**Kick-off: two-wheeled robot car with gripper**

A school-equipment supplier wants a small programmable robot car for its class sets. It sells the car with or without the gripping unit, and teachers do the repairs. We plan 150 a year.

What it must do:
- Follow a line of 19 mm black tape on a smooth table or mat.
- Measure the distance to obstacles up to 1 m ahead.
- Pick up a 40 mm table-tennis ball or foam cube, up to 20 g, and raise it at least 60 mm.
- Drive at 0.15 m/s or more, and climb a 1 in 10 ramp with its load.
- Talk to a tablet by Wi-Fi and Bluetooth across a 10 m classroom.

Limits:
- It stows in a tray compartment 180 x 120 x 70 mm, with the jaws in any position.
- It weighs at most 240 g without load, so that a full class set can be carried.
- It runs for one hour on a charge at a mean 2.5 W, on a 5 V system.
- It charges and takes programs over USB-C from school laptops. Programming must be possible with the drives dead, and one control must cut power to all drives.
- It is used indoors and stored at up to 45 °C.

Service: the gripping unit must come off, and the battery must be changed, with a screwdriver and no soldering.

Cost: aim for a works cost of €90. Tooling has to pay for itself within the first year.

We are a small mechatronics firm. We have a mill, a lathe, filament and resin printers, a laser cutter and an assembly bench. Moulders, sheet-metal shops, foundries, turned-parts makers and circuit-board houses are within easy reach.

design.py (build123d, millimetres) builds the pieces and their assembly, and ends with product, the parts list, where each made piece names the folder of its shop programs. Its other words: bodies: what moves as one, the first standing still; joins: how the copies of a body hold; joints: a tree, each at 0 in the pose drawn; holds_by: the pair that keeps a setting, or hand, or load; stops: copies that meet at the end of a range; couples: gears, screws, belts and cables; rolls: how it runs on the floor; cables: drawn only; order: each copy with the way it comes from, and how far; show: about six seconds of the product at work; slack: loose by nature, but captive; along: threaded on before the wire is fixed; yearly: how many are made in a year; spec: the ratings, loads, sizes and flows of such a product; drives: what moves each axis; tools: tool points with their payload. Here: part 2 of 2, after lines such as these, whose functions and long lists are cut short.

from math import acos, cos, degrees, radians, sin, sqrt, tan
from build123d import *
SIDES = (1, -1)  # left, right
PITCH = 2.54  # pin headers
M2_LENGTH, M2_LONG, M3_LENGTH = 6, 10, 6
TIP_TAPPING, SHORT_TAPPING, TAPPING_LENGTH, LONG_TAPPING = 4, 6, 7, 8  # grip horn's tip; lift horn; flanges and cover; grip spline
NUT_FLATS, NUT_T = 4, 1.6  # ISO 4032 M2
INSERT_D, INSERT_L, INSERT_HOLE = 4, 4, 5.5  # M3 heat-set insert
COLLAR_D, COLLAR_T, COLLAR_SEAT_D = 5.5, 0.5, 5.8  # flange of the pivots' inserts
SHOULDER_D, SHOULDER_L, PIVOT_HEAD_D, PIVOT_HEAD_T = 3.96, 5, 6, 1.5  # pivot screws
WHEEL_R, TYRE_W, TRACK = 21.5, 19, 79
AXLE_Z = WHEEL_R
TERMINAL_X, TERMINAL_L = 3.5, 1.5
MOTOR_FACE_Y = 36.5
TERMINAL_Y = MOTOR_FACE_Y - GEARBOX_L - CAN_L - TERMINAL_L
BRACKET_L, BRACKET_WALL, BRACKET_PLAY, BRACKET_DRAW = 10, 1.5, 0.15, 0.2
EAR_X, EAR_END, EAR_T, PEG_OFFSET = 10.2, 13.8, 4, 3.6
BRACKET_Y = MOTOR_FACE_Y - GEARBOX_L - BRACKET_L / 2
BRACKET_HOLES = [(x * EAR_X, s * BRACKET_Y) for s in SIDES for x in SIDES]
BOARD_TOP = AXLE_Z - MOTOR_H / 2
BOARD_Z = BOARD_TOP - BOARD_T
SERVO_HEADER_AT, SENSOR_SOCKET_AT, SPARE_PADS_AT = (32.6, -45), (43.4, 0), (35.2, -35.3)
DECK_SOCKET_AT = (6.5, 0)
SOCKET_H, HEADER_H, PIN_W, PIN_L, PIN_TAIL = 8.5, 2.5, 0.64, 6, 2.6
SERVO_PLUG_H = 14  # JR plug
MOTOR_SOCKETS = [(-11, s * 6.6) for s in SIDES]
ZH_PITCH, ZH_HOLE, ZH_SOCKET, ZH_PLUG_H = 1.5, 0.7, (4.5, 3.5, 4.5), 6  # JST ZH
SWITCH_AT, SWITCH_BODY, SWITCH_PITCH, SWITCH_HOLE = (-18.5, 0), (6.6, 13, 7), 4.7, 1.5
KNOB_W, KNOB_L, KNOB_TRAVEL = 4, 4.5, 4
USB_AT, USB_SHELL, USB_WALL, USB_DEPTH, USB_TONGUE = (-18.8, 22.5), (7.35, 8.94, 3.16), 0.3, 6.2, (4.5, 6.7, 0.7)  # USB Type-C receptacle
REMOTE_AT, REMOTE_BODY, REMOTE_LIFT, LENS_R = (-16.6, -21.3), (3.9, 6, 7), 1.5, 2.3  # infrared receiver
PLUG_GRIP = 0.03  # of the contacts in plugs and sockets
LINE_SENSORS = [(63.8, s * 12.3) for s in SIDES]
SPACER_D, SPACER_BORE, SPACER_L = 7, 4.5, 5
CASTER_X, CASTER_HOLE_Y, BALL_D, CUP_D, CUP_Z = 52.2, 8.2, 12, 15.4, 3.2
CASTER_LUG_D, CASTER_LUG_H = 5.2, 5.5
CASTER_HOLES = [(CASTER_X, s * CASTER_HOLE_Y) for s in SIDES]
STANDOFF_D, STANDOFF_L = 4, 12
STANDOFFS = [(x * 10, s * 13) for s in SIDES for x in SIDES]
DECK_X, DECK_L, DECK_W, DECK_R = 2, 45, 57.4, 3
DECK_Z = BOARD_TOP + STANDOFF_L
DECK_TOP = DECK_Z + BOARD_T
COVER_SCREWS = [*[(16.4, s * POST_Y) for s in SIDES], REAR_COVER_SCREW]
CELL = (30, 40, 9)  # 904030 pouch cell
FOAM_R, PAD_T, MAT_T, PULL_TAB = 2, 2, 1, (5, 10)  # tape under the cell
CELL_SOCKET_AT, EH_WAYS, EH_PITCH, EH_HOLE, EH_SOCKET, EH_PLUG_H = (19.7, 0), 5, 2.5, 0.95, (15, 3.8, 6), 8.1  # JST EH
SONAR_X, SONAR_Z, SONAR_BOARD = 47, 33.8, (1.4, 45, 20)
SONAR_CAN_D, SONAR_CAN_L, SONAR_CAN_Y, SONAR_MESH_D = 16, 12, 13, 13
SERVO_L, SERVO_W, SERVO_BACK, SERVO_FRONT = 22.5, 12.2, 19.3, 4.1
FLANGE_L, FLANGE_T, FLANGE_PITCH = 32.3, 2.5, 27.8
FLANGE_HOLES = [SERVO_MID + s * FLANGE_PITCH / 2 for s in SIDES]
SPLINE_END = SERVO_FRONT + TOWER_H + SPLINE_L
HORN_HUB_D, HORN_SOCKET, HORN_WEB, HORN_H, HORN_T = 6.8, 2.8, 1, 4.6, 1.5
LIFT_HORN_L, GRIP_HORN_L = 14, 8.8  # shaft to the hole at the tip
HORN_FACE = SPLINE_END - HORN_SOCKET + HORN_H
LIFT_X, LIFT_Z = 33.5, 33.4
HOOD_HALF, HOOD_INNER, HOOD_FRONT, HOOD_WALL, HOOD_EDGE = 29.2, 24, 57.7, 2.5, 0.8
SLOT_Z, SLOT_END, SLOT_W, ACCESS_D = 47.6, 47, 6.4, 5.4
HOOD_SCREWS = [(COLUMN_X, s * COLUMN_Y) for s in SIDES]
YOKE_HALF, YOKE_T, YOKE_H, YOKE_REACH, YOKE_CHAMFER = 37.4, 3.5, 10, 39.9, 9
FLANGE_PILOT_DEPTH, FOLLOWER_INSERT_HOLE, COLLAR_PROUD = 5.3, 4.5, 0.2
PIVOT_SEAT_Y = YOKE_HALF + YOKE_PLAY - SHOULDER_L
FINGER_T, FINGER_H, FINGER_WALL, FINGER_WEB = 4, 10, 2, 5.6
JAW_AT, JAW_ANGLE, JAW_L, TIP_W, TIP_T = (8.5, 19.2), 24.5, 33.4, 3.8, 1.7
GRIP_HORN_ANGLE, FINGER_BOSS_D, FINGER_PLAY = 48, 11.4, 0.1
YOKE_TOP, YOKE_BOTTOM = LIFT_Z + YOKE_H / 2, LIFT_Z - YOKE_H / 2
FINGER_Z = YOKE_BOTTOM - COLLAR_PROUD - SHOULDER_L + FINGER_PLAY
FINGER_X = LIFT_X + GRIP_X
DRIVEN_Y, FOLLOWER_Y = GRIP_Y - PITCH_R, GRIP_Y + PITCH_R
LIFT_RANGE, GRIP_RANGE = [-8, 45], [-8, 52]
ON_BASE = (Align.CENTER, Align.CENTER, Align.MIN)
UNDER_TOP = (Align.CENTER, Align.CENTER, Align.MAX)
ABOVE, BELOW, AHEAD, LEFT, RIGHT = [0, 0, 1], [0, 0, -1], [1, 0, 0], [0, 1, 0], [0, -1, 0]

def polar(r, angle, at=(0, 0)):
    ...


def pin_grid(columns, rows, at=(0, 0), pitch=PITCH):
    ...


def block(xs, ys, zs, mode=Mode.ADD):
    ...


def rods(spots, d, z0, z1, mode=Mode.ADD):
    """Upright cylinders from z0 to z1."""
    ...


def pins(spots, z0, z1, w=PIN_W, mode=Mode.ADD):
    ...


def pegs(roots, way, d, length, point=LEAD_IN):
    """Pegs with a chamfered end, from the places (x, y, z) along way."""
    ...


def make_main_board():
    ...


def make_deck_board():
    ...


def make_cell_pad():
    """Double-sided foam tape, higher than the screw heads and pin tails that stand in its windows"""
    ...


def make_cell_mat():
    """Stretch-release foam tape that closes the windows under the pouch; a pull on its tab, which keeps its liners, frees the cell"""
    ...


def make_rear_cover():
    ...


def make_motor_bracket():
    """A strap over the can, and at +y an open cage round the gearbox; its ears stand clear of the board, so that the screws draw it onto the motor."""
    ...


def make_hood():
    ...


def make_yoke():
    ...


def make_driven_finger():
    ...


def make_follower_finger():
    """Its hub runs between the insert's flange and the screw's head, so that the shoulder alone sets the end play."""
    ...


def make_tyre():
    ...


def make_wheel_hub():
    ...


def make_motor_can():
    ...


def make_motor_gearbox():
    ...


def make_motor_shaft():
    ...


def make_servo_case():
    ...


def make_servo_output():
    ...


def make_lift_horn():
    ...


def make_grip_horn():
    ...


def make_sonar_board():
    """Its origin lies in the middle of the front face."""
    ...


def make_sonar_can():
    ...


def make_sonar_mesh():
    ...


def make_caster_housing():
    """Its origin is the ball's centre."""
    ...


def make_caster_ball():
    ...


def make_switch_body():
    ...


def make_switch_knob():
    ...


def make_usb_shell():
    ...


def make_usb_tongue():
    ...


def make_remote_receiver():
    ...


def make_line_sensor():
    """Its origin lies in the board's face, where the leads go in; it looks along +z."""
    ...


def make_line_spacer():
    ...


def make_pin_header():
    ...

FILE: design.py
def pin_socket(columns, rows):
    with BuildPart() as socket:
        Box(columns * PITCH, rows * PITCH, SOCKET_H, align=ON_BASE)
        pins(pin_grid(columns, rows), -PIN_TAIL, 0)
        pins(pin_grid(columns, rows), SOCKET_H - PIN_L - 0.5, SOCKET_H, PIN_W - PLUG_GRIP, Mode.SUBTRACT)
    return socket.part


def make_sensor_socket():
    return pin_socket(1, 4)


def make_deck_socket():
    return pin_socket(3, 2)


def make_servo_plug():
    with BuildPart() as plug:
        Box(3 * PITCH, PITCH - 0.1, SERVO_PLUG_H, align=ON_BASE)
        chamfer(plug.edges().filter_by(Axis.Z).group_by(Axis.Y)[0], 0.4)
        pins(pin_grid(3, 1), 0, PIN_L + 0.5, PIN_W - PLUG_GRIP, Mode.SUBTRACT)
    return plug.part


def jst_socket(size, ways, pitch):
    """An upright socket with a keyway."""
    w, d, h = size
    with BuildPart() as socket:
        Box(w, d, h, align=ON_BASE)
        with Locations((0, 0, 1)):
            Box(w - 1 - PLUG_GRIP, d - 1 - PLUG_GRIP, h, align=ON_BASE, mode=Mode.SUBTRACT)
        block((-0.6, 0.6), (0, d / 2), (1, h), Mode.SUBTRACT)
        rods(pin_grid(ways, 1, pitch=pitch), 0.5, -PIN_TAIL, 0)
    return socket.part


def jst_plug(size, top):
    w, d, h = size
    with BuildPart() as plug:
        block((0.5 - w / 2, w / 2 - 0.5), (0.5 - d / 2, d / 2 - 0.5), (1, top))
        block((-0.5, 0.5), (0, d / 2), (1.5, top))
        block((-w / 2, w / 2), (0.5 - d / 2, d / 2 - 0.5), (top - 0.8, top))
    return plug.part


def make_motor_socket():
    return jst_socket(ZH_SOCKET, 2, ZH_PITCH)


def make_motor_plug():
    return jst_plug(ZH_SOCKET, ZH_PLUG_H)


def make_cell_socket():
    return jst_socket(EH_SOCKET, EH_WAYS, EH_PITCH)


def make_cell_plug():
    return jst_plug(EH_SOCKET, EH_PLUG_H)


def make_cell():
    with BuildPart() as cell:
        Box(*CELL, align=ON_BASE)
        fillet(cell.edges().filter_by(Axis.Y), 2)
    return cell.part


def make_standoff():
    with BuildPart() as standoff:
        rods([(0, 0)], STANDOFF_D, 0, STANDOFF_L)
        chamfer(standoff.edges().filter_by(GeomType.CIRCLE), 0.2)
        rods([(0, 0)], 2, 0, STANDOFF_L, Mode.SUBTRACT)
    return standoff.part


def pan_screw(d, length, head_d, head_t, point):
    with BuildPart() as screw:
        rods([(0, 0)], head_d, 0, head_t)
        fillet(screw.edges().group_by(Axis.Z)[-1], head_t / 2)
        rods([(0, 0)], d, -length, 0)
        chamfer(screw.edges().group_by(Axis.Z)[0], point)
        for turn in (0, 90):
            with Locations(Location((0, 0, head_t), (0, 0, turn))):
                Box(head_d / 2, d / 4, head_t / 2, align=UNDER_TOP, mode=Mode.SUBTRACT)
    return screw.part


def make_m2_screw():
    return pan_screw(2, M2_LENGTH, 4, 1.6, 0.25)


def make_lower_flange_screw():
    return pan_screw(2, M2_LONG, 4, 1.6, 0.25)


def make_hood_screw():
    return pan_screw(3, M3_LENGTH, 5.6, 2.4, 0.35)


def make_tapping_screw():
    return pan_screw(2, TAPPING_LENGTH, 3.8, 1.66, 0.7)


def make_lift_horn_screw():
    return pan_screw(2, SHORT_TAPPING, 3.8, 1.66, 0.7)


def make_grip_spline_screw():
    return pan_screw(2, LONG_TAPPING, 3.8, 1.66, 0.7)


def make_grip_tip_screw():
    return pan_screw(2, TIP_TAPPING, 3.8, 1.66, 0.7)


def make_pivot_screw():
    """Its origin lies in the face of the shoulder that seats on the insert's flange."""
    top = SHOULDER_L + PIVOT_HEAD_T
    with BuildPart() as screw:
        rods([(0, 0)], PIVOT_HEAD_D, SHOULDER_L, top)
        chamfer(screw.edges().group_by(Axis.Z)[-1], 0.3)
        pegs([(0, 0, SHOULDER_L)], BELOW, SHOULDER_D, SHOULDER_L, 0.1)
        rods([(0, 0)], 3, 0.2 - INSERT_L, 0)
        with BuildSketch(Plane.XY.offset(top)):
            RegularPolygon(1, 6, major_radius=False)
        extrude(amount=-2, mode=Mode.SUBTRACT)
    return screw.part


def make_nut():
    with BuildPart() as nut:
        with BuildSketch():
            RegularPolygon(NUT_FLATS / 2, 6, major_radius=False)
            Circle(1, mode=Mode.SUBTRACT)
        extrude(amount=NUT_T)
    return nut.part


def make_insert():
    with BuildPart() as insert:
        rods([(0, 0)], INSERT_D, -INSERT_L, 0)
        rods([(0, 0)], 3, -INSERT_L, 0, Mode.SUBTRACT)
    return insert.part


def make_pivot_insert():
    with BuildPart() as insert:
        pegs([(0, 0, 0)], BELOW, INSERT_D, INSERT_L, 0.2)
        rods([(0, 0)], COLLAR_D, -COLLAR_T, 0)
        rods([(0, 0)], 3, -INSERT_L, 0, Mode.SUBTRACT)
    return insert.part


if __name__ == "__main__":
    DOWN, TO_LEFT, TO_RIGHT = Rot(180, 0, 0), Rot(-90, 0, 0), Rot(90, 0, 0)  # where a piece's +z points
    OUTWARD = {1: TO_LEFT, -1: Rot(0, 0, 180) * TO_LEFT}
    motors = [Pos(0, s * MOTOR_FACE_Y, AXLE_Z) * OUTWARD[s] for s in SIDES]
    wheels = [Pos(0, s * TRACK / 2, AXLE_Z) * OUTWARD[s] for s in SIDES]
    cans = [Pos(SONAR_X, s * SONAR_CAN_Y, SONAR_Z) * Rot(0, 90, 0) for s in SIDES]
    lift_servo = Location(Plane((LIFT_X, HOOD_INNER, LIFT_Z), x_dir=(0, 0, 1), z_dir=(0, 1, 0)))
    lift_horn = lift_servo * Rot(0, 0, 90)
    grip_servo = Location(Plane((FINGER_X, DRIVEN_Y, YOKE_TOP), x_dir=(0, 1, 0), z_dir=(0, 0, -1)))
    grip_horn = Location(Plane((FINGER_X, DRIVEN_Y, YOKE_TOP), x_dir=(*polar(1, -GRIP_HORN_ANGLE), 0), z_dir=(0, 0, -1)))
    right_pivot = Pos(LIFT_X, -PIVOT_SEAT_Y, LIFT_Z) * TO_RIGHT
    follower_pivot = Pos(FINGER_X, FOLLOWER_Y, YOKE_BOTTOM - COLLAR_PROUD) * DOWN
    cell_socket = Pos(*CELL_SOCKET_AT, DECK_TOP) * Rot(0, 0, 90)
    servo_rows = pin_grid(1, 2, SERVO_HEADER_AT)

    can, gearbox, shaft, bracket, tyre, hub = make_motor_can(), make_motor_gearbox(), make_motor_shaft(), make_motor_bracket(), make_tyre(), make_wheel_hub()
    servo_case, servo_output, sonar_can, sonar_mesh = make_servo_case(), make_servo_output(), make_sonar_can(), make_sonar_mesh()
    header, servo_plug, motor_socket, motor_plug = make_pin_header(), make_servo_plug(), make_motor_socket(), make_motor_plug()
    m2, m3, tapping, pivot_screw = make_m2_screw(), make_hood_screw(), make_tapping_screw(), make_pivot_screw()
    horn_screw, nut, insert, standoff = make_lift_horn_screw(), make_nut(), make_insert(), make_standoff()
    line_sensor, line_spacer, pivot_insert = make_line_sensor(), make_line_spacer(), make_pivot_insert()
    upper_ear, lower_ear = FLANGE_HOLES

    assembly = Compound(children=[
        Pos(0, 0, BOARD_Z) * make_main_board(),  # Main board-1
        Pos(*SWITCH_AT, BOARD_TOP) * make_switch_body(),  # Power switch-1
        Pos(SWITCH_AT[0], KNOB_TRAVEL / 2, BOARD_TOP) * make_switch_knob(),  # Switch knob-1
        Pos(*USB_AT, BOARD_TOP) * make_usb_shell(),  # USB socket-1
        Pos(*USB_AT, BOARD_TOP) * make_usb_tongue(),  # USB tongue-1
        Pos(*REMOTE_AT, BOARD_TOP) * make_remote_receiver(),  # Infrared receiver-1
        Pos(*SERVO_HEADER_AT, BOARD_TOP) * header,  # Servo header-1
        Pos(*SENSOR_SOCKET_AT, BOARD_TOP) * make_sensor_socket(),  # Sensor socket-1
        Pos(*DECK_SOCKET_AT, BOARD_TOP) * make_deck_socket(),  # Deck socket-1
        *[Pos(*at, BOARD_TOP) * motor_socket for at in MOTOR_SOCKETS],  # Motor socket
        *[Pos(*at, BOARD_TOP) * motor_plug for at in MOTOR_SOCKETS],  # Motor plug
        *[Pos(*at, BOARD_Z) * DOWN * line_sensor for at in LINE_SENSORS],  # Line sensor
        *[Pos(*at, BOARD_Z) * DOWN * line_spacer for at in LINE_SENSORS],  # Line sensor spacer
        *[place * can for place in motors],  # Motor can
        *[place * gearbox for place in motors],  # Motor gearbox
        *[place * shaft for place in motors],  # Motor shaft
        *[Pos(0, s * BRACKET_Y, BOARD_TOP) * Rot(0, 0, 90 - s * 90) * bracket for s in SIDES],  # Motor bracket
        *[Pos(*at, BOARD_TOP + BRACKET_DRAW + EAR_T - NUT_T) * Rot(0, 0, 30) * nut for at in BRACKET_HOLES],  # Bracket nut
        *[Pos(*at, BOARD_Z) * DOWN * m2 for at in BRACKET_HOLES],  # Bracket screw, nylon patch
        *[place * hub for place in wheels],  # Wheel hub
        *[place * tyre for place in wheels],  # Tyre
        Pos(CASTER_X, 0, BALL_D / 2) * make_caster_housing(),  # Caster housing-1
        Pos(CASTER_X, 0, BALL_D / 2) * make_caster_ball(),  # Caster ball-1
        *[Pos(*at, BOARD_TOP) * m2 for at in CASTER_HOLES],  # Caster screw
        *[Pos(*at, BOARD_TOP) * standoff for at in STANDOFFS],  # Standoff
        *[Pos(*at, DECK_TOP) * m2 for at in STANDOFFS],  # Deck screw, nylon patch
        *[Pos(*at, BOARD_Z) * DOWN * m2 for at in STANDOFFS],  # Standoff screw
        Pos(0, 0, DECK_Z) * make_deck_board(),  # Deck board-1
        Pos(*DECK_SOCKET_AT, DECK_Z) * DOWN * header,  # Deck header-1
        cell_socket * make_cell_socket(),  # Cell socket-1
        cell_socket * make_cell_plug(),  # Cell plug-1
        Pos(0, 0, DECK_TOP) * make_cell_pad(),  # Cell pad-1
        Pos(0, 0, DECK_TOP + PAD_T) * make_cell_mat(),  # Cell mat-1
        Pos(DECK_X, 0, DECK_TOP + PAD_T + MAT_T) * make_cell(),  # Battery cell-1
        Pos(0, 0, DECK_TOP) * make_rear_cover(),  # Rear cover-1
        *[Pos(*at, DECK_Z) * DOWN * tapping for at in COVER_SCREWS],  # Cover screw
        Pos(SONAR_X, 0, SONAR_Z) * make_sonar_board(),  # Ultrasonic sensor-1
        *[place * sonar_can for place in cans],  # Ultrasonic can
        *[place * sonar_mesh for place in cans],  # Ultrasonic mesh
        Pos(0, 0, 0) * make_hood(),  # Hood-1
        *[Pos(*at, BOARD_TOP) * DOWN * insert for at in HOOD_SCREWS],  # Insert
        *[place * pivot_insert for place in (right_pivot, follower_pivot)],  # Pivot insert
        *[Pos(*at, BOARD_Z) * DOWN * m3 for at in HOOD_SCREWS],  # Hood screw
        lift_servo * servo_case,  # Lift servo-1
        lift_horn * servo_output,  # Lift servo output-1
        lift_horn * make_lift_horn(),  # Lift horn-1
        Pos(LIFT_X, 0, LIFT_Z) * make_yoke(),  # Yoke-1
        grip_servo * servo_case,  # Grip servo-1
        grip_horn * servo_output,  # Grip servo output-1
        grip_horn * make_grip_horn(),  # Grip horn-1
        *[servo * Pos(h, 0, -FLANGE_T) * DOWN * tapping for servo, h in ((lift_servo, upper_ear), (grip_servo, upper_ear), (grip_servo, lower_ear))],  # Flange screw
        lift_servo * Pos(lower_ear, 0, HOOD_HALF - HOOD_INNER) * make_lower_flange_screw(),  # Lower flange screw, nylon patch-1
        lift_servo * Pos(lower_ear, 0, -FLANGE_T - NUT_T) * nut,  # Flange nut-1
        *[lift_horn * place * horn_screw for place in (Pos(0, 0, SPLINE_END + HORN_WEB), Pos(LIFT_HORN_L, 0, HORN_FACE))],  # Lift horn screw
        grip_horn * Pos(0, 0, YOKE_TOP - FINGER_Z) * make_grip_spline_screw(),  # Grip spline screw-1
        grip_horn * Pos(GRIP_HORN_L, 0, YOKE_TOP - FINGER_Z) * make_grip_tip_screw(),  # Grip tip screw-1
        *[place * pivot_screw for place in (right_pivot, follower_pivot)],  # Pivot screw
        Pos(FINGER_X, DRIVEN_Y, FINGER_Z) * make_driven_finger(),  # Driven finger-1
        Pos(FINGER_X, FOLLOWER_Y, FINGER_Z) * make_follower_finger(),  # Follower finger-1
        *[Pos(*at, BOARD_TOP + HEADER_H) * servo_plug for at in servo_rows],  # Servo plug
    ])


# ---------------------------------------------------------------- the product

def copies(name, count):
    return [f"{name}-{k + 1}" for k in range(count)]


def put(names, way, travel):
    return {"put": names, "from": way, "travel": travel}


def thread(d, pitch, start, end, male=False):
    return {"male": male, "d": d, "pitch": pitch, "from": list(start), "to": list(end)}


YELLOW, AMBER, BLUE = "#f7b526 plastic", "#f0a428 plastic", "#4a4fa6 plastic"
GEARMOTOR = "N20 DC gear motor 6 V 0.36 A, 100:1"
SERVO = "SG90 micro servo 5 V 0.65 A, 0.16 N m, 320:1 gearbox, with potentiometer"
WHEEL = "wheel 43 x 19 with rubber tyre, 3 mm D bore"
CASTER = "ball caster 12 mm"
SONAR = "HC-SR04 ultrasonic sensor module 5 V 15 mA"
USB = "USB-C socket TYPE-C-31-M-12, 5 V 3 A"
SWITCH = "SS-12D06 slide switch 3 A, right angle"
M2_SCREW = {"bought": f"ISO7045 M2x{M2_LENGTH}"}
M2_NUT = {"bought": "ISO4032 M2"}
TAPPING_SCREW = {"bought": f"TAPPING 2x{TAPPING_LENGTH}"}
SERVO_CASE = {"bought": SERVO, "finish": BLUE, "material": "ABS", "grams": 8.5}
SERVO_OUTPUT = {"bought": SERVO, "finish": "light grey plastic", "material": "acetal (POM)", "grams": 0.5}
HEADER = {"bought": "pin header 2 x 3, 2.54 mm, 3 A", "finish": "black plastic", "material": "PBT-GF30", "grams": 0.4}
CASTER_TOP = BOARD_Z - BALL_D / 2
PLUG_TOP = BOARD_TOP + HEADER_H + SERVO_PLUG_H
GRIP_LEAD_Y, LIFT_LEAD_Y = (y for _, y in pin_grid(1, 2, SERVO_HEADER_AT))
JAW_TIP = polar(JAW_L - 1, JAW_ANGLE, JAW_AT)
CORE_D, BEND_R = 1, 3.3  # a servo lead's core; the bend into a JST plug
CELL_LEAD_Y, CELL_LEAD_Z, CELL_LEAD_PITCH = 18, 5.5, 1.1


def motor_lead(side, pole):
    """From a tag on the motor's end cap, in an arch, down into its plug."""
    x, y = MOTOR_SOCKETS[side < 0]
    way, top = x + pole * ZH_PITCH / 2, BOARD_TOP + ZH_PLUG_H
    rise = {1: [[0.5, side * 6, 22], [-1, -side * 0.3, 0.2]], -1: [[-4.6, side * 7.6, 23.2], [-0.6, -side * 0.5, 0.7]]}[pole]
    return {"d": 0.7, "finish": "red rubber" if pole > 0 else "black rubber", "through": [
        ["chassis", [pole * TERMINAL_X, side * TERMINAL_Y, AXLE_Z], [0, -side, 0]],
        ["chassis", *rise],
        ["chassis", [way + BEND_R, y - side * (1 + pole) * 0.6, top + BEND_R], [-1, side * (1 + pole) * 0.1, 0]],
        ["chassis", [way, y, top], BELOW]]}


def cell_lead(way, colour):
    """24 AWG, from an end of the protection circuit in the cell's front edge, along the front wall and in an arch down into its plug."""
    side, lane = 1 if way > 0 else -1, (2 - abs(way)) * CELL_LEAD_PITCH
    x, y = CELL_SOCKET_AT[0], CELL_SOCKET_AT[1] + way * EH_PITCH
    top = DECK_TOP + EH_PLUG_H
    return {"d": 1, "finish": f"{colour} rubber", "through": [
        ["chassis", [DECK_X + CELL[0] / 2, side * CELL_LEAD_Y, DECK_TOP + CELL_LEAD_Z + 2 * lane], [0.6, -side, 0.2]],
        ["chassis", [x + CELL_LEAD_PITCH / 2 - lane, y + side * BEND_R, top + BEND_R], [0, -side, 0]],
        ["chassis", [x, y, top], BELOW]]}


def lift_lead(core, colour):
    """From the servo's lower end in one turn up and away from the antenna, through the slot in the right wall, to its plug."""
    x, plug_x = LIFT_X + core * CORE_D, SERVO_HEADER_AT[0] + core * PITCH
    y, z = HOOD_INNER - SERVO_BACK + 2, LIFT_Z - SERVO_W / 2
    return {"d": CORE_D, "finish": f"{colour} rubber", "through": [
        ["chassis", [x, y, z], BELOW],
        ["chassis", [x, y - BEND_R, z - BEND_R], RIGHT],
        ["chassis", [x, y - 2 * BEND_R, z], ABOVE],
        ["chassis", [x + 2, -17, SLOT_Z - 1], RIGHT],
        ["chassis", [x + 1, -HOOD_HALF - 2, SLOT_Z - 1], RIGHT],
        ["chassis", [x - 0.5, LIFT_LEAD_Y + 2, 41], [0, -0.5, -1]],
        ["chassis", [plug_x, LIFT_LEAD_Y, PLUG_TOP], BELOW]]}


def grip_lead(core, colour):
    """From the servo's right end along the yoke's right arm, with a free loop over the lift axis, to its plug."""
    shift, plug_x = core * CORE_D, SERVO_HEADER_AT[0] + core * PITCH
    return {"d": CORE_D, "finish": f"{colour} rubber", "through": [
        ["yoke", [FINGER_X + shift, DRIVEN_Y - SERVO_W / 2, YOKE_TOP + SERVO_BACK - 2], RIGHT],
        ["yoke", [FINGER_X - 5 + shift, DRIVEN_Y - 13 - shift / 2, YOKE_TOP + 11], [-0.7, -0.3, -1]],
        ["yoke", [LIFT_X + 30, -YOKE_HALF + 2 - shift, YOKE_TOP + 1], [-1, -0.2, 0]],
        ["yoke", [LIFT_X + 19, -YOKE_HALF + 1.5 - shift, YOKE_TOP + 1], [-1, 0, 0]],
        ["chassis", [SERVO_HEADER_AT[0] + 6 + shift, GRIP_LEAD_Y - shift, PLUG_TOP + 11 - shift], [-1, -0.3, -0.2]],
        ["chassis", [plug_x, GRIP_LEAD_Y, PLUG_TOP], BELOW]]}


product = {
    "name": "Beetle two-wheeled robot car with gripper",
    "yearly": 150,
    "pieces": {
        # The boards' finish is their solder mask
        "Main board": {"folder": "main_board", "material": "FR4", "finish": "#1c1708 plastic"},
        "Deck board": {"folder": "deck_board", "material": "FR4", "finish": "black plastic"},
        "Rear cover": {"folder": "rear_cover", "material": "PETG", "finish": AMBER},
        "Hood": {"folder": "hood", "material": "PETG", "finish": YELLOW},
        "Yoke": {"folder": "yoke", "material": "PETG", "finish": YELLOW},
        "Driven finger": {"folder": "driven_finger", "material": "PETG", "finish": YELLOW},
        "Follower finger": {"folder": "follower_finger", "material": "PETG", "finish": YELLOW},
        "Motor bracket": {"folder": "motor_bracket", "material": "PETG", "finish": "grey plastic"},
        "Cell pad": {"folder": "cell_pad", "material": "foam", "finish": "black foam"},
        "Cell mat": {"folder": "cell_mat", "material": "foam", "finish": "black foam"},
        "Motor can": {"bought": GEARMOTOR, "finish": "zinc steel", "material": "steel DC01", "grams": 6},
        "Motor gearbox": {"bought": GEARMOTOR, "finish": "brass", "material": "brass C260", "grams": 3.2},
        "Motor shaft": {"bought": GEARMOTOR, "finish": "steel", "material": "steel C45", "grams": 0.8},
        "Wheel hub": {"bought": WHEEL, "finish": "white plastic", "material": "ABS", "grams": 4},
        "Tyre": {"bought": WHEEL, "finish": "#3c3c3c rubber", "material": "rubber NR", "grams": 14},
        "Caster housing": {"bought": CASTER, "finish": "white plastic", "material": "acetal (POM)", "grams": 2,
                           "threads": [thread(2, 0.4, (0, s * CASTER_HOLE_Y, CASTER_TOP), (0, s * CASTER_HOLE_Y, CASTER_TOP - CASTER_LUG_H)) for s in SIDES]},
        "Caster ball": {"bought": CASTER, "finish": "chrome", "material": "bearing steel 100Cr6", "grams": 7},
        "Lift servo": SERVO_CASE, "Lift servo output": SERVO_OUTPUT, "Grip servo": SERVO_CASE, "Grip servo output": SERVO_OUTPUT,
        # The horns come with the servos: their tip holes are drilled out for the screws, and the grip horn is cut short
        "Lift horn": {"bought": "single-arm horn, 20-tooth spline", "finish": "white plastic", "material": "PA6", "grams": 0.3},
        "Grip horn": {"bought": "short single-arm horn, 20-tooth spline", "finish": "white plastic", "material": "PA6", "grams": 0.2},
        "Ultrasonic sensor": {"bought": SONAR, "finish": "light grey paint", "material": "FR4", "grams": 4.3},
        "Ultrasonic can": {"bought": SONAR, "finish": "aluminium", "material": "aluminium 5052-H32", "grams": 2},
        "Ultrasonic mesh": {"bought": SONAR, "finish": "#262626 plastic", "material": "PA6", "grams": 0.1},
        "Battery cell": {"bought": "904030 lithium polymer battery 3.7 V 1.0 Ah, 5 C, with protection circuit (7 A) and thermistor", "finish": "aluminium", "grams": 22},
        "Power switch": {"bought": SWITCH, "finish": "zinc steel", "material": "steel DC01", "grams": 1.2},
        "Switch knob": {"bought": SWITCH, "finish": "black plastic", "material": "acetal (POM)", "grams": 0.2},
        "USB socket": {"bought": USB, "finish": "stainless steel", "material": "stainless steel 304", "grams": 0.5},
        "USB tongue": {"bought": USB, "finish": "black plastic", "material": "PA6", "grams": 0.2},
        "Infrared receiver": {"bought": "TSOP34838 infrared receiver, 38 kHz, 3.3 V", "finish": "#303030 plastic", "material": "PC", "grams": 0.3},
        "Line sensor": {"bought": "CNY70 reflective optical sensor, 20 mA", "finish": "black plastic", "material": "PC", "grams": 0.4},
        "Line sensor spacer": {"bought": f"nylon spacer {SPACER_D} x {SPACER_BORE} x {SPACER_L}", "finish": "black plastic", "material": "PA6", "grams": 0.1},
        "Servo header": HEADER, "Deck header": HEADER,
        "Sensor socket": {"bought": "pin socket 1 x 4, 2.54 mm, 3 A", "finish": "black plastic", "material": "PBT-GF30", "grams": 0.4},
        "Deck socket": {"bought": "pin socket 2 x 3, 2.54 mm, 3 A", "finish": "black plastic", "material": "PBT-GF30", "grams": 0.5},
        "Servo plug": {"bought": "JR plug, 3 ways, 3 A", "finish": "black plastic", "material": "PA6", "grams": 0.4},
        "Motor socket": {"bought": "JST ZH socket B2B-ZR, 1 A", "finish": "white plastic", "material": "PA6", "grams": 0.1},
        "Motor plug": {"bought": "JST ZH plug ZHR-2, 1 A", "finish": "white plastic", "material": "PA6", "grams": 0.1},
        "Cell socket": {"bought": "JST EH socket B5B-EH-A, 3 A a contact, two contacts a pole", "finish": "white plastic", "material": "PA6", "grams": 0.4},
        "Cell plug": {"bought": "JST EH plug EHR-5, 3 A a contact, two contacts a pole", "finish": "white plastic", "material": "PA6", "grams": 0.3},
        "Standoff": {"bought": "round brass standoff M2 x 12, tapped through", "finish": "brass", "material": "brass C360", "grams": 0.95,
                     "threads": [thread(2, 0.4, (0, 0, STANDOFF_L), (0, 0, 0))]},
        "Pivot screw": {"bought": "low-head socket shoulder screw 4 x 5, M3, with nylon locking patch", "finish": "stainless steel", "material": "stainless steel 304", "grams": 1,
                        "threads": [thread(3, 0.5, (0, 0, 0), (0, 0, 0.2 - INSERT_L), male=True)]},
        "Pivot insert": {"bought": f"flanged brass heat-set insert M3 x {INSERT_L}, flange {COLLAR_D}", "finish": "brass", "material": "brass C360", "grams": 0.25,
                         "threads": [thread(3, 0.5, (0, 0, 0), (0, 0, -INSERT_L))]},
        # Bracket, deck and lower flange screws come with a nylon patch on the thread: a liquid lock would crack the plastics
        "Bracket screw, nylon patch": M2_SCREW, "Deck screw, nylon patch": M2_SCREW, "Caster screw": M2_SCREW, "Standoff screw": M2_SCREW,
        "Cover screw": TAPPING_SCREW, "Flange screw": TAPPING_SCREW,
        "Lower flange screw, nylon patch": {"bought": f"ISO7045 M2x{M2_LONG}"},
        "Grip tip screw": {"bought": f"TAPPING 2x{TIP_TAPPING}"},
        "Lift horn screw": {"bought": f"TAPPING 2x{SHORT_TAPPING}"},
        "Grip spline screw": {"bought": f"TAPPING 2x{LONG_TAPPING}"},
        "Hood screw": {"bought": f"ISO7045 M3x{M3_LENGTH}"},
        "Bracket nut": M2_NUT, "Flange nut": M2_NUT,
        "Insert": {"bought": f"INSERT M3x{INSERT_L}"},
    },
    "bodies": {
        "chassis": ["Main board-1"],
        "left wheel": ["Motor shaft-1", "Wheel hub-1", "Tyre-1"],
        "right wheel": ["Motor shaft-2", "Wheel hub-2", "Tyre-2"],
        "caster ball": ["Caster ball-1"],
        "knob": ["Switch knob-1"],
        "yoke": ["Yoke-1", "Lift servo output-1", "Lift horn-1", "Lift horn screw-1", "Lift horn screw-2", "Grip servo-1", "Flange screw-2", "Flange screw-3", "Pivot insert-2", "Pivot screw-2"],
        "right finger": ["Driven finger-1", "Grip servo output-1", "Grip horn-1", "Grip spline screw-1", "Grip tip screw-1"],
        "left finger": ["Follower finger-1"],
    },
    "joins": [
        *[[name, "Main board-1", "solder"] for name in ("Power switch-1", "USB socket-1", "Infrared receiver-1", "Servo header-1", "Sensor socket-1", "Deck socket-1",
                                                       *copies("Motor socket", 2), *copies("Line sensor", 2))],
        ["Deck header-1", "Deck board-1", "solder"], ["Cell socket-1", "Deck board-1", "solder"],
        # The foam is self-adhesive tape
        ["Cell pad-1", "Deck board-1", "glue"], ["Cell mat-1", "Cell pad-1", "glue"], ["Battery cell-1", "Cell mat-1", "glue"],
        # Plugs and sensor hold by their spring contacts and pull out by hand
        ["Cell plug-1", "Cell socket-1", "press"], ["Ultrasonic sensor-1", "Sensor socket-1", "press"],
        *[[f"Motor plug-{k}", f"Motor socket-{k}", "press"] for k in (1, 2)],
        *[[f"Servo plug-{k}", "Servo header-1", "press"] for k in (1, 2)],
        *[[f"Wheel hub-{k}", f"Motor shaft-{k}", "press"] for k in (1, 2)],
        # The knurled inserts are melted in with a hot tip
        *[[name, "Hood-1", "press"] for name in (*copies("Insert", 2), "Pivot insert-1")], ["Pivot insert-2", "Yoke-1", "press"],
    ],
    "joints": [
        {"name": "left wheel", "type": "hinge", "on": "chassis", "moves": "left wheel", "at": [0, MOTOR_FACE_Y, AXLE_Z], "axis": LEFT},
        {"name": "right wheel", "type": "hinge", "on": "chassis", "moves": "right wheel", "at": [0, -MOTOR_FACE_Y, AXLE_Z], "axis": LEFT},
        {"name": "caster", "type": "ball", "on": "chassis", "moves": "caster ball", "at": [CASTER_X, 0, BALL_D / 2], "axis": LEFT, "slack": True},
        # The knob holds by a detent inside the switch
        {"name": "power", "type": "slide", "on": "chassis", "moves": "knob", "at": [SWITCH_AT[0], KNOB_TRAVEL / 2, BOARD_TOP + SWITCH_BODY[2] / 2], "axis": RIGHT,
         "range": [0, KNOB_TRAVEL], "holds_by": ["Switch knob-1", "Power switch-1"]},
        # Lift and grip have no stops: their ranges are the controller's limits, within the servos' 180 degrees
        {"name": "lift", "type": "hinge", "on": "chassis", "moves": "yoke", "at": [LIFT_X, 0, LIFT_Z], "axis": RIGHT, "range": LIFT_RANGE},
        {"name": "grip", "type": "hinge", "on": "yoke", "moves": "right finger", "at": [FINGER_X, DRIVEN_Y, YOKE_BOTTOM], "axis": ABOVE, "range": GRIP_RANGE},
        {"name": "follower", "type": "hinge", "on": "yoke", "moves": "left finger", "at": [FINGER_X, FOLLOWER_Y, YOKE_BOTTOM], "axis": ABOVE},
    ],
    "stops": [{"joint": "power", "at": at, "between": ["Switch knob-1", "Power switch-1"]} for at in (0, KNOB_TRAVEL)],
    "couples": [{"follows": "follower", "drive": "grip", "ratio": -1, "between": ["Follower finger-1", "Driven finger-1"]}],
    "drives": [
        *[{"joint": name, "by": [f"Motor can-{k}", f"Motor shaft-{k}"], "rated": 0.015, "peak": 0.06, "speed": 600} for k, name in ((1, "left wheel"), (2, "right wheel"))],
        {"joint": "lift", "by": ["Lift servo-1", "Lift servo output-1"], "rated": 0.08, "peak": 0.16, "speed": 500},
        {"joint": "grip", "by": ["Grip servo-1", "Grip servo output-1"], "rated": 0.08, "peak": 0.16, "speed": 500},
    ],
    "tools": [{"on": "Driven finger-1", "at": [FINGER_X + JAW_TIP[0], DRIVEN_Y - JAW_TIP[1], FINGER_Z + FINGER_H / 2], "payload_kg": 0.02}],
    "rolls": {"along": AHEAD, "wheels": [["left wheel", "Tyre-1"], ["right wheel", "Tyre-2"], ["caster.turn", "Caster ball-1"]]},

    # Rails: the cell gives 3.3 to 4.2 V, 5 A lasting, through two contacts a pole (6 A) and a resettable fuse that holds 2.6 A and trips at 5 A.
    #   The deck's step-up converter (6.5 A switch) makes 5 V, 3 A of it, which reaches the main board on one 3 A pin and returns on two.
    #   From a nearly flat cell (3.3 V behind 0.15 ohm), carrying at 1.1 A takes 2 A, and all four drives starting at once, 2.3 A, would take 4.9 A or more.
    #   The controller therefore starts the wheels first and then each servo in turn.
    #   The slide switch, the only stop, carries the gate line of the deck's power transistor (10 milliohm) alone, which cuts the cell from converter and drives.
    #   A low-drop regulator on the main board makes 3.3 V, 0.5 A for the controller, from 5 V or from USB-C, so that it is programmed with the drives dead.
    #   USB-C also gives 5 V to the deck's charger, 0.25 A. All pass between the boards on the six-pin deck header.
    # Wheel motors (0.3 A stalled): one of the DRV8833's two bridges each, asleep until the program wakes it, two leads to a ZH socket. They have no encoder or brake.
    # Servos (0.65 A stalled, potentiometer inside): 5 V, ground and pulse on a flat three-core lead to the servo header.
    #   The controller reads the grip servo's current, and stops closing at 0.25 A (0.06 N m), so that a thing is held under the rated torque.
    # The ultrasonic module stands in its socket, and is read only with the yoke held at 45 degrees, out of its view; line sensors and infrared receiver are soldered to the main board.
    "cables": [
        *[motor_lead(side, pole) for side in SIDES for pole in SIDES],
        *[cell_lead(way, colour) for way, colour in ((-2, "red"), (-1, "red"), (0, "white"), (1, "black"), (2, "black"))],
        *[lead(core, colour) for lead in (lift_lead, grip_lead) for core, colour in ((-1, "brown"), (0, "red"), (1, "orange"))],
    ],
    "order": [
        {"put": ["Main board-1"]},
        put(["USB socket-1", "USB tongue-1"], ABOVE, 10),
        put(["Power switch-1", "Switch knob-1"], ABOVE, 10),
        put(["Infrared receiver-1", "Servo header-1", "Sensor socket-1", "Deck socket-1", *copies("Motor socket", 2)], ABOVE, 10),
        put(copies("Line sensor spacer", 2), BELOW, 10),
        put(copies("Line sensor", 2), BELOW, 10),
        put(["Caster housing-1", "Caster ball-1"], BELOW, 10),
        put(copies("Caster screw", 2), ABOVE, 10),
        *[put([f"Motor can-{k}", f"Motor gearbox-{k}", f"Motor shaft-{k}"], ABOVE, 15) for k in (1, 2)],
        put(copies("Motor bracket", 2), ABOVE, 15),
        put(copies("Bracket nut", 4), ABOVE, 12),
        put(copies("Bracket screw, nylon patch", 4), BELOW, 10),
        put(copies("Motor plug", 2), ABOVE, 10),
        put(copies("Standoff", 4), ABOVE, 15),
        put(copies("Standoff screw", 4), BELOW, 10),
        {"group": "deck", "steps": [
            {"put": ["Deck board-1"]},
            put(["Deck header-1"], BELOW, 10),
            put(["Cell socket-1"], ABOVE, 10)]},
        put(["@deck"], ABOVE, 20),
        put(copies("Deck screw, nylon patch", 4), ABOVE, 10),
        put(["Cell pad-1"], ABOVE, 10),
        put(["Cell mat-1"], ABOVE, 10),
        put(["Battery cell-1"], ABOVE, 10),
        put(["Cell plug-1"], ABOVE, 12),
        # The cover's screws go in and out through the main board: with the add-on head unscrewed, the cell is changed with the deck in place
        put(["Rear cover-1"], ABOVE, 15),
        put(copies("Cover screw", 3), BELOW, 25),
        put(["Ultrasonic sensor-1", *copies("Ultrasonic can", 2), *copies("Ultrasonic mesh", 2)], ABOVE, 30),
        {"group": "gripper", "steps": [
            {"put": ["Yoke-1"]},
            put(["Pivot insert-2"], BELOW, 8),
            put(["Grip servo-1", "Grip servo output-1"], ABOVE, 15),
            put(["Flange screw-2", "Flange screw-3"], ABOVE, 25),
            put(["Grip horn-1"], BELOW, 8),
            put(["Driven finger-1"], BELOW, 15),
            put(["Grip spline screw-1", "Grip tip screw-1"], BELOW, 10),
            put(["Follower finger-1"], BELOW, 15),
            put(["Pivot screw-2"], BELOW, 12)]},
        {"group": "head", "steps": [
            {"put": ["Hood-1"]},
            put(["Insert-1", "Insert-2"], BELOW, 8),
            put(["Pivot insert-1"], RIGHT, 8),
            put(["@gripper"], ABOVE, 45),
            put(["Pivot screw-1"], RIGHT, 12),
            {"put": ["Lift servo-1", "Lift servo output-1"], "path": [[0, -14, 0], [0, 0, -42]]},
            put(["Lower flange screw, nylon patch-1"], LEFT, 20),
            # The nut comes from below in a 4 mm open spanner, which holds it by its upright flats while the screw is turned
            {"put": ["Flange nut-1"], "path": [[0, -3, 0], [0, 0, -12]]},
            put(["Flange screw-1"], RIGHT, 65),
            put(["Lift horn-1"], LEFT, 10),
            put(["Lift horn screw-1", "Lift horn screw-2"], LEFT, 10)]},
        put(["@head"], ABOVE, 35),
        put(copies("Hood screw", 2), BELOW, 10),
        *[put([name], ABOVE, 12) for name in copies("Servo plug", 2)],
        put(["Wheel hub-1", "Tyre-1"], LEFT, 20),
        put(["Wheel hub-2", "Tyre-2"], RIGHT, 20),
    ],
    "show": [
        {"move": {"power": KNOB_TRAVEL}, "seconds": 0.3},
        {"move": {"roll": 70}, "seconds": 1.0},
        {"move": {"lift": -6}, "seconds": 0.2},
        {"move": {"grip": 46}, "seconds": 0.8},
        {"move": {"lift": 35}, "seconds": 0.9},
        {"move": {"roll": 0}, "seconds": 1.2},
        {"move": {"lift": 0}, "seconds": 0.8},
        {"move": {"grip": 0}, "seconds": 0.8},
    ],
    "spec": {"grams": 207, "volts": 5, "watts": 2.5, "run_hours": 1},
}
